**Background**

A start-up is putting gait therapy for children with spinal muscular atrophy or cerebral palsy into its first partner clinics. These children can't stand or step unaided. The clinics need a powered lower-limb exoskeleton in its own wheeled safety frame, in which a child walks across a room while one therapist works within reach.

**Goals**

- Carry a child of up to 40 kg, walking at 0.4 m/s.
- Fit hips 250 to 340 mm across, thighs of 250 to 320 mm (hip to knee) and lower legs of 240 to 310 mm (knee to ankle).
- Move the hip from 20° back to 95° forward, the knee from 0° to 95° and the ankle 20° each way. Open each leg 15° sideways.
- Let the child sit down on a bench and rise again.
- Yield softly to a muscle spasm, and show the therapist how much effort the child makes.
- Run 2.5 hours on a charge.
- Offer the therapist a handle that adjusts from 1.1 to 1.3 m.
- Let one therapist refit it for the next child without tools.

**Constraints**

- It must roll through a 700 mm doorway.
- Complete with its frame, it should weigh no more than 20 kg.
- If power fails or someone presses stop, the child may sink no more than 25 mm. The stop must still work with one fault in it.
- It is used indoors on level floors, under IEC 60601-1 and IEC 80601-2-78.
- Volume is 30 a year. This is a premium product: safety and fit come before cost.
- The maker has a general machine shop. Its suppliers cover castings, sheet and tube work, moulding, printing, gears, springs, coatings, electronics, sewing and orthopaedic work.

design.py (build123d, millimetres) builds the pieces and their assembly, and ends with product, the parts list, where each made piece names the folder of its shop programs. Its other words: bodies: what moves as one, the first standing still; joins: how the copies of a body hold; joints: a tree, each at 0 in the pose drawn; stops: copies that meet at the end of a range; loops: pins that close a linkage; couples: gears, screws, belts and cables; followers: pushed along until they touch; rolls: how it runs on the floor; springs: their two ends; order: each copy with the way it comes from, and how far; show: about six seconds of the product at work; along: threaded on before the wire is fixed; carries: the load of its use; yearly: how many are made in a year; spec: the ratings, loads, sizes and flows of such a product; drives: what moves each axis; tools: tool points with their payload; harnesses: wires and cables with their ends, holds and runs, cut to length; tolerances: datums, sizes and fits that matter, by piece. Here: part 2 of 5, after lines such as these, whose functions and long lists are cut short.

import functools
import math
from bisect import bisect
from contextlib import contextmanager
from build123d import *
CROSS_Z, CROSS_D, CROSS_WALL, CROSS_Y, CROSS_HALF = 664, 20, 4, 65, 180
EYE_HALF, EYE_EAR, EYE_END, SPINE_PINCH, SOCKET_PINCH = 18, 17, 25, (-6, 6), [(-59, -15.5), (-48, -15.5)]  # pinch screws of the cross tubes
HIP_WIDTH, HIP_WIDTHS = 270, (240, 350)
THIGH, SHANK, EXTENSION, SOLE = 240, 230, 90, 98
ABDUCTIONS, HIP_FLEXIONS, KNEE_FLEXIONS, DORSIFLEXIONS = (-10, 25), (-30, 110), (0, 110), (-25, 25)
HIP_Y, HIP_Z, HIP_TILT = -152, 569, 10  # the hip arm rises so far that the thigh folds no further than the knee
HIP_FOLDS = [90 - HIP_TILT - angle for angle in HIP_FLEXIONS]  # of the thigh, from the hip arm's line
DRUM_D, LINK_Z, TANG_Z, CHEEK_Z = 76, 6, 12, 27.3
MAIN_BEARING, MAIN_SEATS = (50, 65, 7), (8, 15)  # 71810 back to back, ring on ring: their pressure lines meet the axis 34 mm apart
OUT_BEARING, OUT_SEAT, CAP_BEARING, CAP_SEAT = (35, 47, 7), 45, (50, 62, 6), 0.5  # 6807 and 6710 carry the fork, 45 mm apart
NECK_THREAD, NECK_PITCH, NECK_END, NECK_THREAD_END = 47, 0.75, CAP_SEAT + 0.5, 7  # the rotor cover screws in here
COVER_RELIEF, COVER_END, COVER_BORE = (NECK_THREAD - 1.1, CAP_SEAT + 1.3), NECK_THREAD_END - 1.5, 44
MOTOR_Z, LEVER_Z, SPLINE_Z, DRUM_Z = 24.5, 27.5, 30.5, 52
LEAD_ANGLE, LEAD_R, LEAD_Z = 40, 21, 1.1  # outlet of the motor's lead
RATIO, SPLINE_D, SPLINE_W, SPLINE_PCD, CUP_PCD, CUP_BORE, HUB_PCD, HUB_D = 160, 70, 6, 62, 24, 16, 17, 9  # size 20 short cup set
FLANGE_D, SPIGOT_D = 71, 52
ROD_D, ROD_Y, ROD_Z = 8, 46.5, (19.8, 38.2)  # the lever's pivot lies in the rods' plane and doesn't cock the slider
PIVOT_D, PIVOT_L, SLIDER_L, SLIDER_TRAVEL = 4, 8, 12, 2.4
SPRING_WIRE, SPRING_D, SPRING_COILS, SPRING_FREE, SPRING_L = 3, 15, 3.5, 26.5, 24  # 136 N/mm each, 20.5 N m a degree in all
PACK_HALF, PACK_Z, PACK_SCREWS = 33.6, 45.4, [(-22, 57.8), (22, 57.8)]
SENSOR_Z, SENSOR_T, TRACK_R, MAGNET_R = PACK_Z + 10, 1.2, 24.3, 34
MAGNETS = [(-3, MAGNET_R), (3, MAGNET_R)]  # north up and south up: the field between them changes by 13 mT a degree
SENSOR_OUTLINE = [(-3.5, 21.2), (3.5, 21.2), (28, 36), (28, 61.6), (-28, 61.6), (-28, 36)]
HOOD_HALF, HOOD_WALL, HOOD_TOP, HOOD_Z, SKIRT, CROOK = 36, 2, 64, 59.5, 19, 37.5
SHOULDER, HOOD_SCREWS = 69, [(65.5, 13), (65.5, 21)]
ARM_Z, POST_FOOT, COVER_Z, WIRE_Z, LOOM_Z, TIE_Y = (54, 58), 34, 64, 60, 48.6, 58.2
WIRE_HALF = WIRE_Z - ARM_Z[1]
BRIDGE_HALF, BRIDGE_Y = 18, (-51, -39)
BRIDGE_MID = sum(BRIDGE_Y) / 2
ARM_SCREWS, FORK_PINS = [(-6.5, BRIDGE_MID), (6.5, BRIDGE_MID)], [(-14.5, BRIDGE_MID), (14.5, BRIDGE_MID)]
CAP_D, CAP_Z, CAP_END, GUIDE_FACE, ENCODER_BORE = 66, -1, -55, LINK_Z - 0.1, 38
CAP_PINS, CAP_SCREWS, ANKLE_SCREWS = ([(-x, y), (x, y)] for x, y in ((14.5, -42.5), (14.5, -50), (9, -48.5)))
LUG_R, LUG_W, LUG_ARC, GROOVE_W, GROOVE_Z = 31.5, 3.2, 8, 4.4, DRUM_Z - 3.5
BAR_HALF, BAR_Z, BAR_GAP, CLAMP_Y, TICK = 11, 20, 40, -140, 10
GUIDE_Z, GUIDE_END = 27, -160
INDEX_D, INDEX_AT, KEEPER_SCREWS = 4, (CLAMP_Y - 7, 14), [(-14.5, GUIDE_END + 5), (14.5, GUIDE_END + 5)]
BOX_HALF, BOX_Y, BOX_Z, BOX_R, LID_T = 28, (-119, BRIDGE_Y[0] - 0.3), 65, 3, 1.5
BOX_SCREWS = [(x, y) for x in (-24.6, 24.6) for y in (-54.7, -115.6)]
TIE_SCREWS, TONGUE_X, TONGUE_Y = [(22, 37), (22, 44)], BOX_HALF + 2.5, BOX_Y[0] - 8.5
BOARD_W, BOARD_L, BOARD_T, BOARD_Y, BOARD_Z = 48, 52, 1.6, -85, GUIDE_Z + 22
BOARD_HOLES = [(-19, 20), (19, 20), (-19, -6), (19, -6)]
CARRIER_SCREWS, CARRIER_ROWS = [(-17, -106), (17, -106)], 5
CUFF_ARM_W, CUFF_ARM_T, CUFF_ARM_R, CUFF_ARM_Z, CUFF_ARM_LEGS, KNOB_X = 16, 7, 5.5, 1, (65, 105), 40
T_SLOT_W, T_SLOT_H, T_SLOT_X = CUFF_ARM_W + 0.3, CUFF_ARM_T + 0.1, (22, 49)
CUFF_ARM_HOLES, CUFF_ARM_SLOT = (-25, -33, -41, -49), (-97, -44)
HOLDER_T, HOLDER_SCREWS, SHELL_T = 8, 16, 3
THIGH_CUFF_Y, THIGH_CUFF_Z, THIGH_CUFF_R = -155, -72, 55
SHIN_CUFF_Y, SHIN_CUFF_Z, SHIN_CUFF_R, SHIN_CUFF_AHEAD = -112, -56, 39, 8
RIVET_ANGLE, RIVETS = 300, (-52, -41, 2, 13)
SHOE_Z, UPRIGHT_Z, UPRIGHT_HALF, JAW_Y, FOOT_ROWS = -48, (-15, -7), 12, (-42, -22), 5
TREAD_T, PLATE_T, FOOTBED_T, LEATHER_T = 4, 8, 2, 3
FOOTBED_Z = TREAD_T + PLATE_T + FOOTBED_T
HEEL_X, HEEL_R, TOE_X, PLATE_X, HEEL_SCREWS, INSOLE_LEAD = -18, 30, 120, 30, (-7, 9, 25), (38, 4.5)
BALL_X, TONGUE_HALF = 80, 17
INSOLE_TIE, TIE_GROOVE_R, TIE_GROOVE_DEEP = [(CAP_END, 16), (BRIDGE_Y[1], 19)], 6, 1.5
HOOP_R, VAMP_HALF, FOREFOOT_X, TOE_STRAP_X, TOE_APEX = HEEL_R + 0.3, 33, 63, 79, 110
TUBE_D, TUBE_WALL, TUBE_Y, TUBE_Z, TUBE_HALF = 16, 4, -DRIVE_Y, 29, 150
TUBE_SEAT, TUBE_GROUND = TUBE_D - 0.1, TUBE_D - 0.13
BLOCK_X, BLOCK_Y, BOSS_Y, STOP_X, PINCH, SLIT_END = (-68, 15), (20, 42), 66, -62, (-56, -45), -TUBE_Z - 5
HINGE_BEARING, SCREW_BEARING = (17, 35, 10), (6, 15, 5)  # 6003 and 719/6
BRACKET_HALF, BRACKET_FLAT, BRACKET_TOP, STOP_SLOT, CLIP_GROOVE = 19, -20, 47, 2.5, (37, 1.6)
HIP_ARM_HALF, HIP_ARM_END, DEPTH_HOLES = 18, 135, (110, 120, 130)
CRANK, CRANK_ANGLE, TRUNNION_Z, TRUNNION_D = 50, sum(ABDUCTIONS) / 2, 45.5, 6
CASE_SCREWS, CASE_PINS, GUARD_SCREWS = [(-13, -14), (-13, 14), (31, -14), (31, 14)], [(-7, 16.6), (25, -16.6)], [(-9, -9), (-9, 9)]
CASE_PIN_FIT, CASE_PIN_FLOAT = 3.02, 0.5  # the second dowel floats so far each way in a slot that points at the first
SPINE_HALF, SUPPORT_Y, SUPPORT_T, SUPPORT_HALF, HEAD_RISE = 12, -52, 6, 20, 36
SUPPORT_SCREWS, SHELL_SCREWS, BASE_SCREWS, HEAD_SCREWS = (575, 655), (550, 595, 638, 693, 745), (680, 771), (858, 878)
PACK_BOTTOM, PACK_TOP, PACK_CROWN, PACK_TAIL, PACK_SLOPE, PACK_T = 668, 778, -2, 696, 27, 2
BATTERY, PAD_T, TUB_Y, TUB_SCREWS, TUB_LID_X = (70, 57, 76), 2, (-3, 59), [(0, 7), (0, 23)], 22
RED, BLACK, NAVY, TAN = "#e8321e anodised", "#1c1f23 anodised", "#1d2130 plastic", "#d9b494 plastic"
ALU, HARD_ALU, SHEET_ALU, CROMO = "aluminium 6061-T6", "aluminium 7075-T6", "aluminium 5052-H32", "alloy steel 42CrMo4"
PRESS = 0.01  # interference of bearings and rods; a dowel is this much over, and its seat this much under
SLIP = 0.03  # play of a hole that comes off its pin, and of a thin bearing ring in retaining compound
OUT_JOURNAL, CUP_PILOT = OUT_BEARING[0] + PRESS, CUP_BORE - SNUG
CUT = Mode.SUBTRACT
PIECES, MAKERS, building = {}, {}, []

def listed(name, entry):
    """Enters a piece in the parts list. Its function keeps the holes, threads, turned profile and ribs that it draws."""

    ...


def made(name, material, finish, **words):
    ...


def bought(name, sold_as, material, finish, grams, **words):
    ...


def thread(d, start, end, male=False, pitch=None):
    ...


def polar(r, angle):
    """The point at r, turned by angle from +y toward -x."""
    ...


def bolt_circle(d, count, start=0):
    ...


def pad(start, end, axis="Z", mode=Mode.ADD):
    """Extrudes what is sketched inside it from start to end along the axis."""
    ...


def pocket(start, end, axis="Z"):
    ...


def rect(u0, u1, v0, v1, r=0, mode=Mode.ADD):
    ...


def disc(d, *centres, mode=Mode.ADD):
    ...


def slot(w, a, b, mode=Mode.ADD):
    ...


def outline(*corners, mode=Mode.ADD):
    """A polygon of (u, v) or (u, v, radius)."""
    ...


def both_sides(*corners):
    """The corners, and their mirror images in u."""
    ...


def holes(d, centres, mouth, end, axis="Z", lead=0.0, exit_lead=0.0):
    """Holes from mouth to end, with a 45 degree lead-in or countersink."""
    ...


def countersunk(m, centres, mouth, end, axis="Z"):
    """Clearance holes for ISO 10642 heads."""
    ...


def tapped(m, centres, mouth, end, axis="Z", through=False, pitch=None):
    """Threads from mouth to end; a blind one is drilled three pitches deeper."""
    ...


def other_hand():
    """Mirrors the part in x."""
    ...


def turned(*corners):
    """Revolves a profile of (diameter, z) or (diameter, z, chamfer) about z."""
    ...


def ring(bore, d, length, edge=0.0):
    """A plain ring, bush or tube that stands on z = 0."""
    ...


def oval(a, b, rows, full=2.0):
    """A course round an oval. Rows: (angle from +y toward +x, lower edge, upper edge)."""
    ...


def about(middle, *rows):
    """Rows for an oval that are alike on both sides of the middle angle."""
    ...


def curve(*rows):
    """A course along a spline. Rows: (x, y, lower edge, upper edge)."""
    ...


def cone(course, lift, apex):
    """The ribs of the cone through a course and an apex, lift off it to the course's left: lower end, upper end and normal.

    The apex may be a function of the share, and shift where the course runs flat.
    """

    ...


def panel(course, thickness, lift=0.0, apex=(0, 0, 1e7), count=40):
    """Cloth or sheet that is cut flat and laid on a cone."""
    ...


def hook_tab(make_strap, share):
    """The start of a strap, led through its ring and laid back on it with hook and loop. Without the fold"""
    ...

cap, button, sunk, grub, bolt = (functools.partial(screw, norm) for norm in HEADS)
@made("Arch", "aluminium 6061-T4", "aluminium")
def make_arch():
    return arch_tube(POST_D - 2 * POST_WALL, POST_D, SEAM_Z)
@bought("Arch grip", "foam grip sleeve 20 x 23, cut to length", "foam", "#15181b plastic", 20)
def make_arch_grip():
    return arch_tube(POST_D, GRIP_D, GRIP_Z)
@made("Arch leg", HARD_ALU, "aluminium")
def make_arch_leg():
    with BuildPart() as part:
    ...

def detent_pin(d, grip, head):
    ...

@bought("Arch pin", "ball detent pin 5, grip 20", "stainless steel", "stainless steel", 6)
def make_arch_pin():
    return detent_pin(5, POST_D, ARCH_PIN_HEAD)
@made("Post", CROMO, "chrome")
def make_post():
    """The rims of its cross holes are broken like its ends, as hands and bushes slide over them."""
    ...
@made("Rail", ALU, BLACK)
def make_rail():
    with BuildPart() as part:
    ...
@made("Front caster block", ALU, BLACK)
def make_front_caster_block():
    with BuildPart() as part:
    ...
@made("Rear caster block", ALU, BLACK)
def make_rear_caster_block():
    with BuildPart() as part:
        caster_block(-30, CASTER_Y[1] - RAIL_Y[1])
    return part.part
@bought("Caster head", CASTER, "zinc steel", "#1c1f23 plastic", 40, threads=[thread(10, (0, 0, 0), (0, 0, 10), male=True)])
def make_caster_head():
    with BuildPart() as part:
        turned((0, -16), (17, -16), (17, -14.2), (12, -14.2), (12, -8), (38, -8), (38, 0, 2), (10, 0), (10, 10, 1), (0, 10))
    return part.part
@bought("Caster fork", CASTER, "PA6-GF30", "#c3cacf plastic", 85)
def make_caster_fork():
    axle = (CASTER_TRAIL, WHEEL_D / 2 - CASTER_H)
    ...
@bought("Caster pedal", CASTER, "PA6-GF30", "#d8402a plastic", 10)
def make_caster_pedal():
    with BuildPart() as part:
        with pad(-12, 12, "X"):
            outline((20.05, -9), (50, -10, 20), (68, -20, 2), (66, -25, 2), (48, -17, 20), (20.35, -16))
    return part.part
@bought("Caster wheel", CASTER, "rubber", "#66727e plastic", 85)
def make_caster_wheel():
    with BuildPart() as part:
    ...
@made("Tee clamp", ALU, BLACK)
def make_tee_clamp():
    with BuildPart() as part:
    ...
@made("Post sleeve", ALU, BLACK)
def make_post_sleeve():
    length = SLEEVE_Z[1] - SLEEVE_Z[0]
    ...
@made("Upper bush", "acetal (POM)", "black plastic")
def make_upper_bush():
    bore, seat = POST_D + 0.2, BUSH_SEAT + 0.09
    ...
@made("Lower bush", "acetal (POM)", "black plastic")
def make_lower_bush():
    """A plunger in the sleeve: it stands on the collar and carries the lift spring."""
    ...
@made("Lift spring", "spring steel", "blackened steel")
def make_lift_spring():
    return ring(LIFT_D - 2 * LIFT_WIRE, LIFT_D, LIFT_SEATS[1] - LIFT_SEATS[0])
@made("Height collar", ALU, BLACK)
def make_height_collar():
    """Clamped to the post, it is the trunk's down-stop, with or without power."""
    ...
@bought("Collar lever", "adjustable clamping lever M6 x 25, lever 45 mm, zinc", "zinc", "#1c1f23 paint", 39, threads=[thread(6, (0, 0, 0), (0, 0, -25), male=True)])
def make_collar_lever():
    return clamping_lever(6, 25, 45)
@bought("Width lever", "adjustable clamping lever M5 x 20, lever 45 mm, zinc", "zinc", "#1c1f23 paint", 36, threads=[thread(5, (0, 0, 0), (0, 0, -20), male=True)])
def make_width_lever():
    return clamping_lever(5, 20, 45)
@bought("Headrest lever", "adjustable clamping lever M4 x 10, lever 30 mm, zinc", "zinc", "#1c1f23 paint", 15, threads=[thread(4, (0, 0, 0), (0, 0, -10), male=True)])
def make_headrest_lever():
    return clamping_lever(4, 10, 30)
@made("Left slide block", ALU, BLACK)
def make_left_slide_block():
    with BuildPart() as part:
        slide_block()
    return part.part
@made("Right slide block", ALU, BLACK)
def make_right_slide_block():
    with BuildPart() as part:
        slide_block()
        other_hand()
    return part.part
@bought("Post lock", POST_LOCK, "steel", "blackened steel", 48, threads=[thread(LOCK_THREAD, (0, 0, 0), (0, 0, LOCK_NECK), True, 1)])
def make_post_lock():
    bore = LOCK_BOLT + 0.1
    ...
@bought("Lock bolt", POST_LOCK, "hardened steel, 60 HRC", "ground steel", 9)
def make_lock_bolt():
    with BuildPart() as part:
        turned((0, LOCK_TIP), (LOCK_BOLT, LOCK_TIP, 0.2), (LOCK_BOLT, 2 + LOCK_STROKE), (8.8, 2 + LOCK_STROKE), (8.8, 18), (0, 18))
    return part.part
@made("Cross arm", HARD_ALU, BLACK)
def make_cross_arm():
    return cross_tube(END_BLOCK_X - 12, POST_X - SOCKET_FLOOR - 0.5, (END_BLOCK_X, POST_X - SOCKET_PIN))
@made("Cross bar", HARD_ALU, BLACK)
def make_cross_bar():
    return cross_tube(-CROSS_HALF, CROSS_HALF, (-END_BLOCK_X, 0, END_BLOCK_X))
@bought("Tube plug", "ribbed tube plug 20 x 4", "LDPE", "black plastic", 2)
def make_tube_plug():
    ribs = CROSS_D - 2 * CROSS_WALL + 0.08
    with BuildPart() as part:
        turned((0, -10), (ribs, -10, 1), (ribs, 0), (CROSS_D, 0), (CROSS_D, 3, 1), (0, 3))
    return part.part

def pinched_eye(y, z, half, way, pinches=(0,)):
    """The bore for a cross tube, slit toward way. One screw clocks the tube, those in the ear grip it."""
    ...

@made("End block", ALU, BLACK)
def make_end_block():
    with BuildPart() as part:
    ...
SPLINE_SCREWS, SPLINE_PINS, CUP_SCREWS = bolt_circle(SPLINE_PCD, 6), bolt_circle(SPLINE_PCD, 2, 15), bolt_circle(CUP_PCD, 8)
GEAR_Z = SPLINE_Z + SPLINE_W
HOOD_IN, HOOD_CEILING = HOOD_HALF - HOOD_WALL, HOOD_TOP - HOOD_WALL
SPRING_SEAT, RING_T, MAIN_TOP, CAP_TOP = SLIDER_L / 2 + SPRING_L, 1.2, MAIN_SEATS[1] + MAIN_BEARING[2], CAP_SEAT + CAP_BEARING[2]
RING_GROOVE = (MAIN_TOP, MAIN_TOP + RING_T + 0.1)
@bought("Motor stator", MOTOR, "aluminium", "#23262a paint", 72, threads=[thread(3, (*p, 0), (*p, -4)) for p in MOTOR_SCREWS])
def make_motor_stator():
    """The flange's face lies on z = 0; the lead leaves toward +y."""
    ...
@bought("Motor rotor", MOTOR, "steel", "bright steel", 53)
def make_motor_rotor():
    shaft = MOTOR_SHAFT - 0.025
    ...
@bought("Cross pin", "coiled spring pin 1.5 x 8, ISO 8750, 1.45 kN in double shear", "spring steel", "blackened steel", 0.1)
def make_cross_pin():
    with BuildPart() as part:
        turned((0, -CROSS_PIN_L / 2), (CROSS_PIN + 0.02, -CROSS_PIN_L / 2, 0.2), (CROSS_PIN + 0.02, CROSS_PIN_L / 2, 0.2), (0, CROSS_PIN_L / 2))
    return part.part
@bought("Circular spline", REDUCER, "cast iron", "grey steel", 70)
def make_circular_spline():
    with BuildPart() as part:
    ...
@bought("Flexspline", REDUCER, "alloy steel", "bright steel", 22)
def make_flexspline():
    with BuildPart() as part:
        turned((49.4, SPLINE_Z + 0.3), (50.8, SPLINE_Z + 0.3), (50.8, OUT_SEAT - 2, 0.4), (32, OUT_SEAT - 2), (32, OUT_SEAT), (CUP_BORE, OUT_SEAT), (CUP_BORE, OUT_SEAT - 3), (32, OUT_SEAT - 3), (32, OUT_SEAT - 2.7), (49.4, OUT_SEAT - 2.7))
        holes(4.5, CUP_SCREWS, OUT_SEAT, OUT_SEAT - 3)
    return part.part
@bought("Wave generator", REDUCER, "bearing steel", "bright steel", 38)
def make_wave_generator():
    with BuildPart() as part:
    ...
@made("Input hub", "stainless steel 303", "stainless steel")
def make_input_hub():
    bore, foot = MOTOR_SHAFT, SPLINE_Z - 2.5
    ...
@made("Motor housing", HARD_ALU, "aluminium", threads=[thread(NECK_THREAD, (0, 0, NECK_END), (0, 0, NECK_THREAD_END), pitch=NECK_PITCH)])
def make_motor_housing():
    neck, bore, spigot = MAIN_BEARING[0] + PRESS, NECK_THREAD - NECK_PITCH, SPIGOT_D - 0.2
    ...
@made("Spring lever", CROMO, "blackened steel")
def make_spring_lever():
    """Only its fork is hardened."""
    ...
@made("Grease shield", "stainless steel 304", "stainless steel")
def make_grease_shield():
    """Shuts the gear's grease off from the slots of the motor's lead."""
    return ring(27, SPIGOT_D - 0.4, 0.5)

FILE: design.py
def lug_way(width, first, last):
    """Sketches what the output arm's lug covers between two of its angles."""
    SlotArc(Edge.make_circle(LUG_R, start_angle=270 + first - LUG_ARC, end_angle=270 + last + LUG_ARC), width)


def gear_housing(swing, side=1):
    """The spline's rim centres it; the dowels stand free in it, and only clock it."""
    seat, rim, (first, last) = OUT_BEARING[1] - PRESS, SPLINE_D + SLIP, sorted(side * angle for angle in swing)
    with BuildPart() as part:
        turned((rim, SPLINE_Z + 0.5, 0.4), (DRUM_D, SPLINE_Z + 0.5, 0.6), (DRUM_D, DRUM_Z, 1.5), (seat, DRUM_Z, 0.4), (seat, OUT_SEAT), (44, OUT_SEAT), (44, OUT_SEAT - 1.2),
               (52.5, OUT_SEAT - 1.2), (52.5, GEAR_Z + 0.8), (55.6, GEAR_Z + 0.8), (55.6, GEAR_Z), (rim, GEAR_Z))
        tapped(3, SPLINE_SCREWS, GEAR_Z, GEAR_Z + 9)
        holes(3.2, SPLINE_PINS, GEAR_Z, GEAR_Z + 5.5, lead=0.3)
        holes(3.1, MAGNETS, DRUM_Z, DRUM_Z - 2)
        with pocket(GROOVE_Z, DRUM_Z):
            lug_way(GROOVE_W, first, last)
    return part.part


@made("Gear housing", HARD_ALU, RED)
def make_gear_housing():
    return gear_housing(DORSIFLEXIONS)


@made("Left knee housing", HARD_ALU, RED)
def make_left_knee_housing():
    return gear_housing(KNEE_FLEXIONS)


@made("Right knee housing", HARD_ALU, RED)
def make_right_knee_housing():
    return gear_housing(KNEE_FLEXIONS, -1)


@made("Left hip housing", HARD_ALU, RED)
def make_left_hip_housing():
    return gear_housing(HIP_FOLDS)


@made("Right hip housing", HARD_ALU, RED)
def make_right_hip_housing():
    return gear_housing(HIP_FOLDS, -1)


@bought("Bearing shim", "shim ring 50 x 53.5 x 1.5", "steel", "bright steel", 3)
def make_bearing_shim():
    """Lies outside the matched pair, between it and the cap's bearing."""
    return ring(MAIN_BEARING[0] + 0.1, 53.5, MAIN_SEATS[0] - CAP_TOP)


@listed("Grease seal", {"bought": "ORING 53.5x1"})
def make_grease_seal():
    with BuildPart() as part:
        Torus(54.5 / 2, 0.5)
    return part.part


@listed("Deflection magnet", {"bought": "MAGNET 3x2"})
def make_deflection_magnet():
    return ring(0, 3, 2)


@bought("Encoder ring", "magnetic encoder ring 58 x 38 x 1.5, axial nonius tracks of 64 and 63 pole pairs", "steel", "#3a1512 paint", 12)
def make_encoder_ring():
    return ring(ENCODER_BORE + 0.06, 58, 1.5)


def split_ring(bore, d, thickness):
    with BuildPart() as part:
        with pad(0, thickness):
            disc(d)
            disc(bore, mode=CUT)
            rect(-4, 4, 0, -d, mode=CUT)
    return part.part


@bought("Bore ring", "flat snap ring, internal, 65 x 1.2", "spring steel", "blackened steel", 5, flexible=True)
def make_bore_ring():
    return split_ring(61.5, 67, RING_T)


def link_head():
    """The inner cheek, the tang under the spring pack and the shoulder over it."""
    seat = MAIN_BEARING[1] + SLIP
    with pad(LINK_Z, TANG_Z):
        outline(*both_sides((28, 25), (24, 30.5, 3.5), (28.5, 35.5, 3.5), (HOOD_IN, 38.5, 2), (HOOD_IN, HOOD_CEILING)))
    with pad(LINK_Z, CHEEK_Z):
        disc(DRUM_D)
        rect(-HOOD_IN, HOOD_IN, HOOD_CEILING, SHOULDER)
    holes(FLANGE_D + 0.8, [(0, 0)], CHEEK_Z, MOTOR_Z - 0.3)
    holes(seat, [(0, 0)], MOTOR_Z - 0.3, MAIN_SEATS[0], lead=0.3)
    holes(MAIN_BEARING[1] - 3, [(0, 0)], MAIN_SEATS[0], LINK_Z)
    holes(CAP_D + 1, [(0, 0)], LINK_Z, CAP_TOP + 0.3)
    holes(MAIN_BEARING[1] + 2.2, [(0, 0)], *RING_GROOVE)
    with pocket(MOTOR_Z - 1.5, CHEEK_Z):
        for angle in (-LEAD_ANGLE, LEAD_ANGLE):
            slot(10, polar(30, angle), polar(42, angle))
    countersunk(4, PACK_SCREWS, LINK_Z, TANG_Z)
    for side in (-1, 1):
        tapped(2.5, HOOD_SCREWS, side * HOOD_IN, side * (HOOD_IN - 5), "X")


def link_slide(length):
    top, clamp = length - BAR_GAP, length + CLAMP_Y
    with BuildPart() as part:
        link_head()
        with pad(LINK_Z, BAR_Z):
            outline(*both_sides((BAR_HALF, SHOULDER), (BAR_HALF, top, 2)))
            slot(6.1, (0, clamp), (0, clamp + EXTENSION), CUT)
        with pocket(LINK_Z, LINK_Z + 4.5):
            slot(10.3, (0, clamp - 2), (0, clamp + EXTENSION + 2))
        with pocket(BAR_Z - 0.3, BAR_Z):  # length scale, read at the guide's end
            for y in range(length + GUIDE_END + TICK, length + GUIDE_END + EXTENSION + 1, TICK):
                for side in (-1, 1):
                    slot(1.1, (side * 6, y), (side * 12, y))
        holes(INDEX_D + 0.1, [(length + INDEX_AT[0] + y, INDEX_AT[1]) for y in range(0, EXTENSION + 1, TICK)], BAR_HALF, -BAR_HALF, "X")
    return part.part


@made("Thigh slide", HARD_ALU, RED)
def make_thigh_slide():
    return link_slide(THIGH)


@made("Shank slide", HARD_ALU, RED)
def make_shank_slide():
    return link_slide(SHANK)


@made("Hip arm", HARD_ALU, RED)
def make_hip_arm():
    mid, corner = 88, HIP_ARM_END - HIP_ARM_HALF * math.tan(math.radians(HIP_TILT))
    with BuildPart() as part:
        link_head()
        with pad(LINK_Z, BAR_Z):  # its end is cut back by the arm's tilt, and swings past the upper pelvis tube at both depths
            outline(*both_sides((HIP_ARM_HALF, SHOULDER), (HIP_ARM_HALF, corner, 2), (0, HIP_ARM_END, 3)))
        with pocket(BAR_Z - 8, BAR_Z):  # four pockets leave a cross of ribs
            for side in (-1, 1):
                outline((side * 2, mid, 1.7), (side * 15, mid - 15, 1.7), (side * 15, mid + 15, 1.7))
                outline((0, mid + side * 2.3, 1.7), (-13, mid + side * 17.3, 1.7), (13, mid + side * 17.3, 1.7))
        holes(5.5, [(0, y) for y in DEPTH_HOLES], BAR_Z, LINK_Z)
    return part.part


@made("Spring frame", HARD_ALU, "aluminium")
def make_spring_frame():
    inner, stop = ROD_Y + SPRING_D / 2 + 0.4, SLIDER_L / 2 + SLIDER_TRAVEL
    with BuildPart() as part:
        with pad(TANG_Z, PACK_Z):
            outline(*both_sides((PACK_HALF, 39), (PACK_HALF, HOOD_CEILING - 0.1, 7.5)))
            rect(-SPRING_SEAT, SPRING_SEAT, 30, inner, mode=CUT)
            disc(5.4, (2.7 - SPRING_SEAT, inner), (SPRING_SEAT - 2.7, inner), mode=CUT)
        with pocket(inner, HOOD_CEILING, "Y"):  # the window's ends stop the slider
            rect(-stop, stop, 18.5, 39.5, 2.7)
        for side in (-1, 1):
            holes(ROD_D, [(ROD_Y, z) for z in ROD_Z], side * PACK_HALF, side * SPRING_SEAT, "X", lead=0.3)
        holes(3, [(-4, TIE_Y), (4, TIE_Y)], PACK_Z, 38)  # for the loom's tie
        tapped(4, PACK_SCREWS, TANG_Z, TANG_Z + 11.5)
        tapped(3, PACK_SCREWS, PACK_Z, PACK_Z - 7)
    return part.part


@made("Slider", "steel C45", "blackened steel")
def make_slider():
    mid, low, high = sum(ROD_Z) / 2, ROD_Y - SPRING_D / 2, ROD_Y + SPRING_D / 2 - 1
    with BuildPart() as part:
        with pad(-SLIDER_L / 2, SLIDER_L / 2, "X"):
            outline((low, 12.5, 2), (high, 12.5, 2), (high, mid - 6), (61.6, mid - 6, 1), (61.6, mid + 6, 1), (high, mid + 6), (high, 45.5, 2), (low, 45.5, 2))
            slot(3.6, (30, mid), (ROD_Y + 2.6, mid), CUT)
        holes(ROD_D + 2, [(ROD_Y, z) for z in ROD_Z], SLIDER_L / 2, -SLIDER_L / 2, "X", lead=0.3)
        holes(PIVOT_D + 0.3, [(0, ROD_Y)], 45.5, ROD_Z[1])
        holes(PIVOT_D - PRESS, [(0, ROD_Y)], mid + 5, mid - 5)  # the bushes shut the pivot in
    return part.part


@bought("Slider bush", "wrapped composite bush 8 x 10 x 12, PTFE-lined", "steel", "grey steel", 2)
def make_slider_bush():
    return ring(ROD_D + 0.08, ROD_D + 2 + 2 * PRESS, SLIDER_L, 0.3)


@bought("Guide rod", "hardened and ground shaft 8 m6, cut to 67", "bearing steel", "ground steel", 26)
def make_guide_rod():
    with BuildPart() as part:
        turned((0, -PACK_HALF), (ROD_D + PRESS, -PACK_HALF, 0.4), (ROD_D + PRESS, PACK_HALF, 0.4), (0, PACK_HALF))
    return part.part


@made("Spring", "spring steel", "blackened steel")
def make_spring():
    return ring(SPRING_D - 2 * SPRING_WIRE, SPRING_D, SPRING_L)


def bare_board(corners, mounts, thickness, pegs=()):
    with BuildPart() as part:
        with pad(0, thickness):
            outline(*corners)
            disc(3.2, *mounts, mode=CUT)
            for peg in pegs:
                disc(3, peg, mode=CUT)
    building[-1].update(corners=corners, mounts=mounts, thickness=thickness)
    return part.part


def clipped(w, h, corner):
    return both_sides((w / 2 - corner, -h / 2), (w / 2, corner - h / 2), (w / 2, h / 2 - corner), (w / 2 - corner, h / 2))


@made("Sensor board", "FR4", "green plastic")
def make_sensor_board():
    return bare_board(SENSOR_OUTLINE, PACK_SCREWS, SENSOR_T)


@made("Drive board", "FR4", "green plastic")
def make_drive_board():
    return bare_board(clipped(BOARD_W, BOARD_L, 2), BOARD_HOLES, BOARD_T, [(-2.35, 21.4), (2.35, 21.4), (11.45, -21.4), (16.15, -21.4), (-0.5, -21.4)])  # pegs of the Micro-Fit sockets


def hood():
    """The skirt is cut back at +x, where the lower link folds against it."""
    with pad(LINK_Z, HOOD_Z):
        outline(*both_sides((HOOD_HALF, 0, 3), (HOOD_HALF, HOOD_TOP, 3)))
    fillet(edges().group_by(Axis.Z)[-1], 2)
    with pad(LINK_Z, CHEEK_Z):
        rect(-HOOD_HALF, HOOD_HALF, 50, SHOULDER)
    with pocket(LINK_Z, CHEEK_Z + 0.2):
        rect(-HOOD_IN - 0.05, HOOD_IN + 0.05, 0, SHOULDER)
    with pocket(LINK_Z, SENSOR_Z + SENSOR_T):
        outline(*both_sides((HOOD_IN + 0.05, 0), (HOOD_IN + 0.05, HOOD_CEILING, 7.3)))
    with pocket(LINK_Z, HOOD_Z):
        outline((-40, -1), (-40, SKIRT), (-5, SKIRT, 20), (HOOD_HALF + 4, CROOK + 1.8), (40, -1))
    with pocket(ARM_Z[1], HOOD_Z):
        wire_way()
    with pocket(HOOD_CEILING - 1, HOOD_TOP, "Y"):
        slot(7, (0, 20), (0, LOOM_Z))
    with pocket(HOOD_TOP - 0.7, HOOD_TOP, "Y"):
        rect(-22, 22, 33, 55, 3)
    holes(3.4, PACK_SCREWS, HOOD_Z, SENSOR_Z)
    for side in (-1, 1):
        holes(2.9, HOOD_SCREWS, side * HOOD_HALF, side * HOOD_IN, "X")


def wire_way():
    """The channel between hood and cover: it grips the bus at the top and opens toward the axis."""
    outline(*both_sides((16, -10), (16, 30), (WIRE_HALF, 54, 6), (WIRE_HALF, HOOD_TOP + 2)))


@made("Left hood", ALU, RED)
def make_left_hood():
    with BuildPart() as part:
        hood()
    return part.part


@made("Right hood", ALU, RED)
def make_right_hood():
    with BuildPart() as part:
        hood()
        other_hand()
    return part.part


@made("Sensor cover", ALU, RED)
def make_sensor_cover():
    with BuildPart() as part:
        with pad(HOOD_Z, COVER_Z):
            outline(*both_sides((0, -12, 5), (28, 52, 6), (28, HOOD_TOP - 1, 3)))
        with pocket(HOOD_Z, WIRE_Z + WIRE_HALF):
            wire_way()
        with pocket(HOOD_Z, COVER_Z - 1.5):
            outline(*both_sides((16, -10), (16, 30), (0, 56.7, 1.7)))
        countersunk(3, PACK_SCREWS, COVER_Z, HOOD_Z)
    return part.part


@made("Output arm", HARD_ALU, RED)
def make_output_arm():
    seat, pilot, nose = OUT_JOURNAL, CUP_PILOT, 15.2
    with BuildPart() as part:
        with pad(*ARM_Z):
            outline(*both_sides((BRIDGE_HALF, BRIDGE_Y[0]), (BRIDGE_HALF, BRIDGE_Y[1]), (nose, 16, nose)))
        with pad(GROOVE_Z + 0.3, ARM_Z[0]):
            lug_way(LUG_W, 0, 0)
        with pad(POST_FOOT, ARM_Z[0]):
            rect(-BRIDGE_HALF, BRIDGE_HALF, *BRIDGE_Y)
        turned((0, OUT_SEAT - 2), (pilot, OUT_SEAT - 2, 0.3), (pilot, OUT_SEAT), (seat, OUT_SEAT, 0.3), (seat, DRUM_Z), (ENCODER_BORE, DRUM_Z), (ENCODER_BORE, ARM_Z[0]), (0, ARM_Z[0]))
        tapped(4, CUP_SCREWS, OUT_SEAT, OUT_SEAT + 8.2)
        holes(5.5, ARM_SCREWS, ARM_Z[1], POST_FOOT)
        holes(9, ARM_SCREWS, ARM_Z[1], POST_FOOT + 10)
        holes(4 + SLIP, FORK_PINS, POST_FOOT, POST_FOOT + 7, lead=0.3)
        tapped(3, FORK_PINS, ARM_Z[1], ARM_Z[1] - 7)
        with pocket(BOARD_Z + 1.4, ARM_Z[1]):  # for the bus's plug
            rect(-8, 8, BRIDGE_Y[0] - 5, BRIDGE_Y[1] - 3, 3)
        with pocket(ARM_Z[1] - 2.5, ARM_Z[1]):
            rect(-3.5, 3.5, BRIDGE_Y[0], BRIDGE_Y[1] + 5, 3)
    return part.part


@made("Arm cover", ALU, RED)
def make_arm_cover():
    with BuildPart() as part:
        with pad(ARM_Z[1], COVER_Z):
            outline(*both_sides((BRIDGE_HALF, BRIDGE_Y[0], 2), (BRIDGE_HALF, BRIDGE_Y[1], 6), (0, -5, 4)))
        with pocket(ARM_Z[1], COVER_Z - 1.5):
            rect(-11, 11, -60, 0)
        holes(3.4, FORK_PINS, COVER_Z, ARM_Z[1])
    return part.part


def rotor_cover():
    """Shuts the rotor in. As the neck's nut it clamps the three inner rings, which gives the matched pair its preload."""
    end, bore = COVER_END, COVER_BORE
    turned((0, CAP_Z), (53.5, CAP_Z, 0.3), (53.5, CAP_SEAT), (COVER_RELIEF[0], CAP_SEAT), COVER_RELIEF, (NECK_THREAD, COVER_RELIEF[1]), (NECK_THREAD, end, 0.5), (bore, end), (bore, CAP_SEAT), (0, CAP_SEAT))


@made("Rotor cover", HARD_ALU, RED)
def make_rotor_cover():
    with BuildPart() as part:
        rotor_cover()
        with pocket(CAP_Z, CAP_SEAT):  # vents, which also take the pin spanner
            for r in (9, 14, 19):
                for start in (0, 120, 240):
                    SlotArc(Edge.make_circle(r, start_angle=start + 48, end_angle=start + 132), 2.2)
    return part.part


@made("Ankle rotor cover", HARD_ALU, "aluminium")
def make_ankle_rotor_cover():
    """Closed, as it lies beside the child's sock."""
    with BuildPart() as part:
        rotor_cover()
        holes(2.5, bolt_circle(36, 2), CAP_Z, CAP_SEAT)  # for the pin spanner
    return part.part


def motor_cap():
    """The fork's inner side. Its bearing finds its place along the bore while the retaining compound is wet."""
    with pad(CAP_Z, LINK_Z - 0.4):
        outline(*both_sides((BRIDGE_HALF, CAP_END, 2), (BRIDGE_HALF, -29, 10), (27, -18)))
    with pad(CAP_Z, GUIDE_FACE):
        outline(*both_sides((BRIDGE_HALF, CAP_END, 2), (BRIDGE_HALF, BRIDGE_Y[1])))
    with pad(CAP_Z, CAP_TOP - 0.2):
        disc(CAP_D)
    holes(CAP_BEARING[1] + SLIP, [(0, 0)], CAP_TOP - 0.2, CAP_SEAT - 0.3, lead=0.3)
    holes(54.5, [(0, 0)], CAP_SEAT, CAP_Z)
    holes(3 + SLIP, CAP_PINS, GUIDE_FACE, GUIDE_FACE - 4.5, lead=0.3)


@made("Motor cap", HARD_ALU, RED)
def make_motor_cap():
    with BuildPart() as part:
        motor_cap()
        countersunk(3, CAP_SCREWS, CAP_Z, GUIDE_FACE)
    return part.part


@made("Ankle cap", HARD_ALU, RED)
def make_ankle_cap():
    """The sandal's upright slides between its two jaws."""
    half, back, floor = UPRIGHT_HALF + 0.03, UPRIGHT_Z[0] + 0.2, UPRIGHT_Z[1]
    with BuildPart() as part:
        motor_cap()
        with pad(*JAW_Y, "Y"):
            outline(*both_sides((half, floor), (half, back), (BRIDGE_HALF, back), (BRIDGE_HALF, CAP_Z)))
        holes(54.5, [(0, 0)], CAP_Z, CAP_Z - 0.5)
        countersunk(5, ANKLE_SCREWS, CAP_Z, GUIDE_FACE)
        for side in (-1, 1):
            holes(4.1, FOOT_SCREWS, side * BRIDGE_HALF, side * half, "X")
    return part.part


# ======== Links and cuffs


def bridge():
    """The block that the two sides of a fork are dowelled and screwed to."""
    with pad(GUIDE_FACE, POST_FOOT):
        rect(-BRIDGE_HALF, BRIDGE_HALF, *BRIDGE_Y)
    holes(4 - PRESS, FORK_PINS, POST_FOOT, POST_FOOT - 7, lead=0.3)
    holes(3 - PRESS, CAP_PINS, GUIDE_FACE, GUIDE_FACE + 6, lead=0.3)


@made("Link guide", HARD_ALU, RED)
def make_link_guide():
    with BuildPart() as part:
        with pad(GUIDE_FACE, GUIDE_Z):
            outline(*both_sides((BRIDGE_HALF, GUIDE_END, 3), (BRIDGE_HALF, BOX_Y[0], 5.5), (BOX_HALF, BOX_Y[0], BOX_R), (BOX_HALF, BOX_Y[1], BOX_R), (BRIDGE_HALF, BOX_Y[1], 3.2), (BRIDGE_HALF, BRIDGE_Y[1])))
        bridge()
        with pocket(GUIDE_FACE, BAR_Z):
            rect(-BAR_HALF - 0.05, BAR_HALF + 0.05, GUIDE_END, 0)
            outline(*both_sides((BAR_HALF + 1.05, GUIDE_END), (BAR_HALF + 0.05, GUIDE_END + 1)))
        with pocket(GUIDE_FACE, GUIDE_Z - 7.5):
            for side in (-1, 1):
                slot(6.5, (side * 23.4, -108), (side * 23.4, -62))
        with pocket(BAR_Z + 2.5, GUIDE_Z):
            rect(-13, 13, -114, -57, 5.5)
        tapped(5, ARM_SCREWS, POST_FOOT, BAR_Z, through=True)
        tapped(3, [(x, y + BOARD_Y) for x, y in BOARD_HOLES], GUIDE_Z, BAR_Z)
        tapped(4, [(x, y + TICK * k) for x, y in CARRIER_SCREWS for k in range(CARRIER_ROWS)], GUIDE_FACE, LINK_Z + 9)  # the rows set the cuff's height
        tapped(3, KEEPER_SCREWS + CAP_SCREWS, GUIDE_FACE, LINK_Z + 8)
        for side in (-1, 1):
            holes(INDEX_D + 0.1, [INDEX_AT], side * BRIDGE_HALF, side * BAR_HALF, "X")
        holes(5, BOX_SCREWS, GUIDE_FACE, GUIDE_Z - 5)  # the heads lie under the face that the carrier slides on
        holes(2.9, BOX_SCREWS, GUIDE_Z, GUIDE_Z - 5)
        holes(6.1, [(0, CLAMP_Y)], GUIDE_Z, BAR_Z)
        with pocket(GUIDE_Z - 1, GUIDE_Z):  # keys the cam lever's thrust pad
            rect(-BOX_HALF, BOX_HALF, CLAMP_Y - 7.6, CLAMP_Y + 7.6)
    return part.part


@made("Box cover", ALU, RED)
def make_box_cover():
    rim = BOX_Z - LID_T
    with BuildPart() as part:
        with pad(GUIDE_Z, rim):
            rect(-BOX_HALF, BOX_HALF, *BOX_Y, BOX_R)
            rect(1.6 - BOX_HALF, BOX_HALF - 1.6, BOX_Y[0] + 1.6, BOX_Y[1] - 1.6, 12, CUT)
        tapped(2.5, BOX_SCREWS, GUIDE_Z, GUIDE_Z + 6)
        tapped(2.5, both_sides(*TIE_SCREWS), BOX_Y[0], BOX_Y[0] + 6, "Y", through=True)
        tapped(2.5, BOX_SCREWS, rim, rim - 5.5)
        with pocket(BOARD_Z + 0.5, rim):  # the plugs and their latches lie in these notches
            rect(-8, 8, BOX_Y[1] - 5, BOX_Y[1])
            rect(-21.8, 21.8, BOX_Y[0], BOX_Y[0] + 7)
    return part.part


@made("Box lid", SHEET_ALU, RED)
def make_box_lid():
    with BuildPart() as part:
        with pad(BOX_Z - LID_T, BOX_Z):
            rect(-BOX_HALF, BOX_HALF, *BOX_Y, BOX_R)
            disc(2.9, *BOX_SCREWS, mode=CUT)
    return part.part


def cable_bracket():
    """Under the box's rear corner: loom and bus are tied to its two tongues before they loop to the next joint"""
    wall = BOX_Y[0]
    with pad(TIE_SCREWS[0][1] - 4, TIE_SCREWS[1][1] + 4):
        rect(18, BOX_HALF, wall - 2.5, wall)
    with pad(TIE_SCREWS[0][1] - 4, WIRE_Z + 2):
        rect(BOX_HALF - 3, BOX_HALF, TONGUE_Y, wall, 1)
    for z in (LOOM_Z, WIRE_Z):
        with pad(z - 2, z + 2):
            rect(BOX_HALF - 2, TONGUE_X + 4, TONGUE_Y, TONGUE_Y + 3)
            rect(TONGUE_X + 2.5, TONGUE_X + 4, TONGUE_Y, TONGUE_Y + 4.5)
    holes(2.9, TIE_SCREWS, wall - 2.5, wall, "Y")


@made("Left cable bracket", "PA12", "black plastic")
def make_left_cable_bracket():
    with BuildPart() as part:
        cable_bracket()
    return part.part


@made("Right cable bracket", "PA12", "black plastic")
def make_right_cable_bracket():
    with BuildPart() as part:
        cable_bracket()
        other_hand()
    return part.part


@made("Guide keeper", HARD_ALU, RED)
def make_guide_keeper():
    """Closes the mouth of the shank's channel, where the child's weight pries the slide out."""
    with BuildPart() as part:
        with pad(CUFF_ARM_Z, GUIDE_FACE):
            rect(-BRIDGE_HALF - 0.5, BRIDGE_HALF + 0.5, GUIDE_END, GUIDE_END + 12, 3)
        countersunk(3, KEEPER_SCREWS, CUFF_ARM_Z, GUIDE_FACE)
    return part.part


@bought("Index pin", "ball detent pin 4, grip 36", "stainless steel", "stainless steel", 5)
def make_index_pin():
    return detent_pin(INDEX_D, 2 * BRIDGE_HALF, 8)


@bought("Cam lever", "quick-release cam lever M6, tapped, lever 50 mm, 4 kN", "aluminium", BLACK, 24, threads=[thread(6, (0, 0, 0), (0, 0, 11))])
def make_cam_lever():
    with BuildPart() as part:
        with pad(0, 4):
            rect(-8.5, 8.5, -7.5, 7.5, 4)
        with pad(-6, 6, "Y"):
            disc(17, (0, 12))
            outline((-3, 20), (20, 31, 25), (50, 31, 1.5), (50, 27, 1.5), (21, 26, 20), (6, 15))
        holes(6, [(0, 0)], 0, 11)
    return part.part


@bought("Star knob", "star knob 20, M5x12 stud", "PA6", "black plastic", 6, threads=[thread(5, (0, 0, 0), (0, 0, -12), male=True)])
def make_star_knob():
    with BuildPart() as part:
        turned((0, -12), (5, -12, 0.5), (5, 0), (11, 0), (11, 7), (20, 8), (20, 16, 1.5), (0, 16))
        holes(6, bolt_circle(23, 6), 17, 6)
    return part.part


def carrier(y):
    """Closes the guide's channel; the cuff arm slides toward +x in its T-slot, at y, whose lips take the cuff's moment."""
    half, edge, lips, top = CUFF_ARM_W / 2, BOX_HALF + 1.5, CUFF_ARM_Z - T_SLOT_H - 3.5, CARRIER_SCREWS[0][1] + 7
    low, high, tail, end = y - half - 5, y + half + 5, BRIDGE_HALF + 0.5, GUIDE_END - TICK * (CARRIER_ROWS - 1)
    with pad(CUFF_ARM_Z, GUIDE_FACE):
        if y < CLAMP_Y:  # on the thigh it is the slide's keeper too: its tail closes the channel's mouth in every row
            outline((-tail, end, 3), (tail, end, 3), (tail, low, 3.2), (KNOB_X, low), (KNOB_X, high), (24, high, 5.5), (24, top, 3), (-24, top, 3), (-24, high, 5.5), (-tail, low, 5.5))
            slot(14, (0, end + 12), (0, low - 5), CUT)
            slot(14, (0, high + 14), (0, top - 14), CUT)
        else:
            outline((-edge, low, 3), (KNOB_X, low), (KNOB_X, high), (-edge, high, 3))
    with pad(lips, GUIDE_FACE):
        rect(*T_SLOT_X, low, high, 3)
    with pocket(CUFF_ARM_Z - T_SLOT_H, CUFF_ARM_Z):
        rect(*T_SLOT_X, y - T_SLOT_W / 2, y + T_SLOT_W / 2)
    with pocket(lips, CUFF_ARM_Z):
        rect(*T_SLOT_X, y - half + 3.5, y + half - 3.5)
    countersunk(4, CARRIER_SCREWS, CUFF_ARM_Z, GUIDE_FACE)
    if y < CLAMP_Y:
        countersunk(3, [(u, v - TICK * k) for u, v in KEEPER_SCREWS for k in range(CARRIER_ROWS)], CUFF_ARM_Z, GUIDE_FACE)
    holes(5.5, [(KNOB_X, y)], GUIDE_FACE, CUFF_ARM_Z)


@made("Left shin carrier", HARD_ALU, RED)
def make_left_shin_carrier():
    with BuildPart() as part:
        carrier(SHIN_CUFF_Y)
        other_hand()
    return part.part


@made("Right shin carrier", HARD_ALU, RED)
def make_right_shin_carrier():
    with BuildPart() as part:
        carrier(SHIN_CUFF_Y)
    return part.part


@made("Left thigh carrier", HARD_ALU, RED)
def make_left_thigh_carrier():
    with BuildPart() as part:
        carrier(THIGH_CUFF_Y)
    return part.part

@made("Right thigh carrier", HARD_ALU, RED)
def make_right_thigh_carrier():
    with BuildPart() as part:
        carrier(THIGH_CUFF_Y)
        other_hand()
    return part.part


@made("Cuff arm", HARD_ALU, RED)
def make_cuff_arm():
    """Origin at the outer corner; the legs run to -x and -z."""
    short, long = CUFF_ARM_LEGS
    t, half = CUFF_ARM_T, CUFF_ARM_W / 2
    with BuildPart() as part:
        with pad(-half, half, "Y"):
            outline((-short, 0), (0, 0, CUFF_ARM_R + t), (0, -long, 3), (-t, -long, 3), (-t, -t, CUFF_ARM_R), (-short, -t))
        tapped(5, [(x, 0) for x in CUFF_ARM_HOLES], 0, -t, through=True)
        with pocket(-t, 0, "X"):
            slot(5.5, *((0, z) for z in CUFF_ARM_SLOT))
    return part.part


@made("Cuff holder", ALU, RED)
def make_cuff_holder():
    """The shell lies on z = 0, the arm runs along x in the groove."""
    half = CUFF_ARM_W / 2 + 0.15
    with BuildPart() as part:
        with pad(0, HOLDER_T + 3):
            outline(*both_sides((10, -23, 6), (10, -13, 3.2), (17, -13, 3), (17, 13, 3), (10, 13, 3.2), (10, 23, 6)))
        with pocket(HOLDER_T, HOLDER_T + 3):
            rect(-20, 20, -half, half)
        tapped(5, [(0, 0)], HOLDER_T, 0, through=True)
        tapped(4, [(0, -HOLDER_SCREWS), (0, HOLDER_SCREWS)], HOLDER_T + 3, 0, through=True)
    return part.part


# Cuffs stand along z, with the holder at +y.
THIGH_APEX, SHIN_APEX = (0, THIGH_CUFF_R, -620), (0, SHIN_CUFF_R, -900)


def flush_holes(heights, inside):
    """Countersunk holes for M4 down the back of a shell: no head stands out toward the child."""
    holes(4.5, [(0, z) for z in heights], inside - 0.4, inside + SHELL_T + 1, "Y", lead=2.63)


def shin_rivets(*heights):
    """Where rivets hold the straps on the shin's shell: a plane on its inside for each."""
    ribs = [cone(oval(SHIN_CUFF_R, SHIN_CUFF_R, [(RIVET_ANGLE + k, z, z) for k in (-1, 1)]), 0, SHIN_APEX)(0.5) for z in heights]
    return [Plane(foot, z_dir=out) for foot, _, out in ribs]


def punched(rivets):
    for plane in rivets:
        building[-1]["holes"].append({"d": 3.5, "from": list(plane.offset(-1).origin), "to": list(plane.offset(7).origin), "lead": 0})
        add(Solid.make_cylinder(3.5 / 2, 8, plane.offset(-1)), mode=CUT)


RIVET = "double-cap tubular rivet 3 x 6, cap 6, nickel-plated brass"


@bought("Rivet post", RIVET, "brass", "chrome", 0.2)
def make_rivet_post():
    with BuildPart() as part:
        turned((0, -0.8), (6, -0.8, 0.4), (6, -0.15), (2.6, -0.15), (2.6, SHELL_T + 1.8, 0.3), (0, SHELL_T + 1.8))
    return part.part


@bought("Rivet cap", RIVET, "brass", "chrome", 0.2)
def make_rivet_cap():
    seat = SHELL_T + 1.9
    with BuildPart() as part:
        turned((0, seat), (2.58, seat), (2.58, SHELL_T - 1), (3.1, SHELL_T - 1), (3.1, seat), (6, seat), (6, seat + 1.2, 0.8), (0, seat + 1.2))
    return part.part


def cuff_shell(r, apex, rows, rivets=()):
    with BuildPart() as part:
        panel(oval(r, r, about(0, *rows)), SHELL_T, apex=apex)
        flush_holes([-HOLDER_SCREWS, HOLDER_SCREWS], r)
        punched(rivets)
    return part.part


def cuff_wrap(r, apex, rows, thickness, lift, rivets=()):
    with BuildPart() as part:
        panel(oval(r, r, rows), thickness, lift, apex)
        punched(rivets)
    return part.part


@made("Thigh shell", "PP", "#15171f plastic")
def make_thigh_shell():
    """It backs the thigh only, so that nothing but the soft wrap lies between the legs"""
    return cuff_shell(THIGH_CUFF_R, THIGH_APEX, [(0, -42, 50), (26, -42, 48), (40, -36, 38)])


@made("Thigh pad", "fabric", "#151a2b plastic")
def make_thigh_pad():
    return cuff_wrap(THIGH_CUFF_R, THIGH_APEX, about(0, (0, -52, 60), (70, -52, 56), (120, -52, 34), (178, -52, 18)), 5, -5)


@made("Upper thigh strap", "fabric", "#3d3c4c plastic")
def make_upper_thigh_strap():
    return cuff_wrap(THIGH_CUFF_R, THIGH_APEX, [(82, -4, 24), (180, -13, 15), (288, -4, 24)], 2, 0)


@made("Upper thigh tab", "fabric", "#3d3c4c plastic")
def make_upper_thigh_tab():
    return hook_tab(make_upper_thigh_strap, 0.62)


@made("Lower thigh strap", "fabric", "#3d3c4c plastic")
def make_lower_thigh_strap():
    return cuff_wrap(THIGH_CUFF_R, THIGH_APEX, [(82, -46, -21), (180, -49, -24), (288, -46, -21)], 2, 0)


@made("Lower thigh tab", "fabric", "#3d3c4c plastic")
def make_lower_thigh_tab():
    return hook_tab(make_lower_thigh_strap, 0.62)


@made("Shin shell", "PP", "#15171b plastic")
def make_shin_shell():
    return cuff_shell(SHIN_CUFF_R, SHIN_APEX, [(0, -74, 24), (55, -72, 22), (90, -62, 20)], shin_rivets(*RIVETS))


@made("Shin pad", "fabric", "#181b24 plastic")
def make_shin_pad():
    return cuff_wrap(SHIN_CUFF_R, SHIN_APEX, about(0, (0, -77, 26), (90, -68, 23), (176, -60, 21)), 5, -5)


@made("Upper shin strap", "fabric", "#33343f plastic")
def make_upper_shin_strap():
    return cuff_wrap(SHIN_CUFF_R, SHIN_APEX, [(80, -5, 20), (180, -7, 18), (320, -5, 20)], 2, SHELL_T, shin_rivets(*RIVETS[2:]))


@made("Upper shin tab", "fabric", "#33343f plastic")
def make_upper_shin_tab():
    return hook_tab(make_upper_shin_strap, 0.55)


@made("Shin loop", "fabric", "#33343f plastic")
def make_shin_loop():
    """Holds the upper strap's ring."""
    return cuff_wrap(SHIN_CUFF_R, SHIN_APEX, [(40, -5, 20), (67, -5, 20)], 2, SHELL_T)


@made("Lower shin strap", "fabric", "#22242c plastic")
def make_lower_shin_strap():
    return cuff_wrap(SHIN_CUFF_R, SHIN_APEX, [(80, -59, -34), (180, -58, -33), (426, -60, -35)], 2, SHELL_T, shin_rivets(*RIVETS[:2]))


@made("Lower shin tab", "fabric", "#22242c plastic")
def make_lower_shin_tab():
    return hook_tab(make_lower_shin_strap, 0.38)


# ======== Foot

FOOT_HOLES = [(JAW_Y[1] - 5 - TICK * k, sum(UPRIGHT_Z) / 2) for k in range(FOOT_ROWS + 1)]
FOOT_SCREWS, PLATE_MID = FOOT_HOLES[:2], TREAD_T + PLATE_T / 2


@made("Foot bracket", HARD_ALU, RED)
def make_foot_bracket():
    with BuildPart() as part:
        with pad(-BRIDGE_HALF, BRIDGE_HALF, "X"):
            outline((CAP_END, GUIDE_FACE), (BRIDGE_MID, GUIDE_FACE), (BRIDGE_MID, POST_FOOT), (BRIDGE_Y[0], POST_FOOT), (CAP_END, POST_FOOT - 4, 3))
        bridge()
        with pocket(-BRIDGE_HALF, BRIDGE_HALF, "X"):  # a tie in these holds the insole's lead rising on the front, off the floor at every foot height
            disc(2 * TIE_GROOVE_R, *((y + out * (TIE_GROOVE_R - TIE_GROOVE_DEEP), z) for (y, z), out in zip(INSOLE_TIE, (-1, 1))))
        tapped(5, ARM_SCREWS, POST_FOOT, POST_FOOT - 11.5)
        tapped(5, ANKLE_SCREWS, GUIDE_FACE, GUIDE_FACE + 10.5)
    return part.part


def upright():
    """The holes in its edges set the insole 83, 73, 63, 53 or 43 mm under the ankle's axis; the toe lies toward -x."""
    foot, half, spur = TREAD_T - SOLE - 1, UPRIGHT_HALF, JAW_Y[0] - TICK * (FOOT_ROWS - 1) - 2.6
    with pad(*UPRIGHT_Z):
        outline((half, foot, 3), (half, -20, 3), (-half, -20, 3), (-half, spur, 2.6), (-30, spur, 4), (-30, foot, 3))
    for side in (-1, 1):
        tapped(4, FOOT_HOLES, side * half, side * (half - 9.2), "X")
    holes(4.2, [(-x, PLATE_MID - SOLE) for x in HEEL_SCREWS], *UPRIGHT_Z)


@made("Left upright", HARD_ALU, RED)
def make_left_upright():
    with BuildPart() as part:
        upright()
    return part.part


@made("Right upright", HARD_ALU, RED)
def make_right_upright():
    with BuildPart() as part:
        upright()
        other_hand()
    return part.part


def tongue(play=0.0):
    """The corners of the plate's front, which reaches under the ball of the foot."""
    half, r = TONGUE_HALF + play, UPRIGHT_Z[0] - SHOE_Z
    return [(x, side * y, *corner) for side in (-1, 1) for x, y, *corner in [(HEEL_X, r), (PLATE_X + play, r), (PLATE_X + play, half, 5.5), (BALL_X + play, half, 12)][::-side]]


def foot_plate(side):
    """The plate in the sandal's sole, and the hoop round the heel."""
    r, top = UPRIGHT_Z[0] - SHOE_Z, TREAD_T + PLATE_T
    with BuildPart() as part:
        with pad(TREAD_T, 38):
            disc(2 * r, (HEEL_X, 0))
            rect(HEEL_X, PLATE_X, -r, r)
        with pad(TREAD_T, top):
            outline(*tongue())
        with pocket(top, 38):
            slot(2 * HOOP_R, (HEEL_X, 0), (60, 0))
        with pocket(-r, r, "Y"):
            outline((-60, 38), (-28, 38, 30), (PLATE_X + 1, 16), (PLATE_X + 1, 45), (-60, 45))
        with pocket(TREAD_T, top - 2):
            outline((-40, -19, 12), (20, -19, 6), (20, -11), (BALL_X - 5, -11, 8), (BALL_X - 5, 11, 8), (20, 11), (20, 19, 6), (-40, 19, 12))
        tapped(4, [(x, PLATE_MID) for x in HEEL_SCREWS], side * r, side * (r - 9.5), "Y")
        tapped(4, [(HEEL_SCREWS[-1], PLATE_MID)], -side * r, -side * (r - 9.5), "Y")
    return part.part


@made("Left foot plate", HARD_ALU, RED)
def make_left_foot_plate():
    return foot_plate(1)


@made("Right foot plate", HARD_ALU, RED)
def make_right_foot_plate():
    return foot_plate(-1)


def sole():
    """Sketches the sandal's outline."""
    side = [(PLATE_X, HEEL_R), (72, 37), (104, 29), (TOE_X, 0)]
    toe = Edge.make_spline([Vector(p) for p in side + [(x, -y) for x, y in side[-2::-1]]], [Vector(1, 0.1), Vector(-1, 0.1)])
    heel = Edge.make_three_point_arc((HEEL_X, -HEEL_R), (HEEL_X - HEEL_R, 0), (HEEL_X, HEEL_R))
    add(Face(Wire([toe, Edge.make_line(toe @ 1, heel @ 0), heel, Edge.make_line(heel @ 1, toe @ 0)])))


def strap_notches():
    """The front straps are cemented into these, down to the tread"""
    for side in (-1, 1):
        outline(*((x, side * y) for x, y in ((FOREFOOT_X - 11, 45), (FOREFOOT_X - 11, VAMP_HALF), (TOE_STRAP_X, VAMP_HALF), (TOE_STRAP_X + 32, VAMP_HALF * (1 - 32 / TOE_APEX)), (TOE_X, 45))), mode=CUT)


@made("Tread", "rubber", "#17140f plastic")
def make_tread():
    with BuildPart() as part:
        with pad(0, TREAD_T):
            sole()
    return part.part


@made("Midsole", "cork", "#5b3d2c plastic")
def make_midsole():
    with BuildPart() as part:
        with pad(TREAD_T, TREAD_T + PLATE_T):
            sole()
            rect(-60, 0, -50, 50, mode=CUT)
            outline(*tongue(0.3), mode=CUT)
            strap_notches()
    return part.part


@made("Footbed", "leather", TAN)
def make_footbed():
    with BuildPart() as part:
        with pad(FOOTBED_Z - FOOTBED_T, FOOTBED_Z):
            sole()
            strap_notches()
    return part.part


@bought("Pressure insole", "pressure insole, 32 points, 12 V, CAN node with 120 ohm terminator", "PET", "#d2ae92 plastic", 9)
def make_pressure_insole():
    with BuildPart() as part:
        with pad(FOOTBED_Z, FOOTBED_Z + 1):
            outline((-40, -20, 18), (72, -26, 40), (111, -13, 11), (111, 13, 11), (72, 26, 40), (-40, 20, 18))
        for side in (-1, 1):
            with pad(FOOTBED_Z, FOOTBED_Z + 6):
                rect(INSOLE_LEAD[0] - 8, INSOLE_LEAD[0] + 8, side * 19, side * 23, 1.5)
    return part.part


def leather(course, lift=0.0, apex=(0, 0, 1e7)):
    with BuildPart() as part:
        panel(course, LEATHER_T, lift, apex)
    return part.part


@made("Heel counter", "leather", "#c9a07e plastic")
def make_heel_counter():
    """Cemented inside the foot plate's hoop."""
    r = HOOP_R - LEATHER_T + 0.2
    half = [(48, -r, 22), (25, -r, 48), (5, -r, 84), (-8, -r, 88), *((HEEL_X + x, y, 90 + k) for k in range(5) for x, y in [polar(r, 180 - 22.5 * k)])]
    with BuildPart() as part:
        panel(curve(*((x, y, 0, h) for x, y, h in half), *((x, -y, 0, h) for x, y, h in half[-2::-1])), LEATHER_T, apex=(HEEL_X, 0, 1400), count=61)
        holes(5, [INSOLE_LEAD], -35, 35, "Y")
    return part.part


@made("Ankle strap", "leather", TAN)
def make_ankle_strap():
    return leather(oval(29, 36, [(-90, -10, 10), (0, -11, 11), (105, -10, 10)]))


@made("Ankle tab", "leather", TAN)
def make_ankle_tab():
    return hook_tab(make_ankle_strap, 0.7)


@made("Instep strap", "leather", TAN)
def make_instep_strap():
    return leather(oval(30, 40, [(-80, -10, 10), (0, -13, 13), (92, -10, 10)], 2.8))


@made("Instep tab", "leather", TAN)
def make_instep_tab():
    return hook_tab(make_instep_strap, 0.72)


@made("Forefoot strap", "leather", TAN)
def make_forefoot_strap():
    return leather(oval(VAMP_HALF, 33, [(-60, -10, 10), (0, -12.5, 12.5), (106, -10, 10)], 2.3))


@made("Forefoot tab", "leather", TAN)
def make_forefoot_tab():
    return hook_tab(make_forefoot_strap, 0.62)


@made("Forefoot loop", "leather", TAN)
def make_forefoot_loop():
    return leather(oval(VAMP_HALF, 33, [(-106, -10, 10), (-76, -10, 10)], 2.3))


@made("Toe strap", "leather", "#cfa583 plastic")
def make_toe_strap():
    return leather(oval(VAMP_HALF, 29, about(0, (0, 0, 13), (12, 0, 17), (45, -1, 30), (108, -3, 30)), 2.3), apex=(0, 0, TOE_APEX))


# ======== Pelvis and abduction drive

CRANK_PIN = (-CRANK * math.cos(math.radians(CRANK_ANGLE)), CRANK * math.sin(math.radians(CRANK_ANGLE)))
BALL_SCREW = "ball screw and nut 10 x 3, thread 78 long, 2.8 kN"
CLIP_SEATS = (BLOCK_Y[0] + HINGE_BEARING[2], BOSS_Y - HINGE_BEARING[2] - CLIP_GROOVE[1])
WIDTH_RANGE = [(w - HIP_WIDTH) / 2 for w in HIP_WIDTHS]
CASE_SLOT = [[b + (b - a) * way * CASE_PIN_FLOAT / math.dist(*CASE_PINS) for a, b in zip(*CASE_PINS)] for way in (-1, 1)]


@made("Spine", HARD_ALU, BLACK)
def make_spine():
    low, tubes = HIP_Z - TUBE_Z - 14, [HIP_Z - TUBE_Z, HIP_Z + TUBE_Z]
    with BuildPart() as part:
        with pad(-SPINE_HALF, SPINE_HALF, "X"):
            outline((-14, low, 8), (15, low, 8), (15, 612, 20), (50, CROSS_Z - EYE_HALF, 8), (CROSS_Y + EYE_END, CROSS_Z - EYE_HALF, 3), (CROSS_Y + EYE_END, CROSS_Z + EYE_HALF, 3), (50, CROSS_Z + EYE_HALF, 6), (36, PACK_BOTTOM, 8), (SUPPORT_Y, PACK_BOTTOM), (SUPPORT_Y, 565, 4))
            outline((-35, 614, 5.5), (4, 614, 5.5), (44, 659, 5.5), (-35, 659, 5.5), mode=CUT)
            outline((-35, 566, 5.5), (-22, 554, 5.5), (8, 554, 5.5), (8, 584, 5.5), (-16, 584, 6), (-16, 607, 5.5), (-35, 607, 5.5), mode=CUT)
        for side in (-1, 1):  # room for the gear covers at the narrowest hip width
            with pocket(side * (SPINE_HALF - 2.5), side * SPINE_HALF, "X"):
                rect(SUPPORT_Y, -30, 620, 650)
        holes(TUBE_SEAT, [(0, z) for z in tubes], SPINE_HALF, -SPINE_HALF, "X", lead=0.5, exit_lead=0.5)
        tapped(6, [(0, z) for z in tubes], 15, 7, "Y", through=True)
        pinched_eye(CROSS_Y, CROSS_Z, SPINE_HALF, 1, SPINE_PINCH)
        tapped(4, TUB_SCREWS, PACK_BOTTOM, 659, through=True)
        tapped(5, [(0, z) for z in SUPPORT_SCREWS], SUPPORT_Y, SUPPORT_Y + 11.5, "Y")
    return part.part
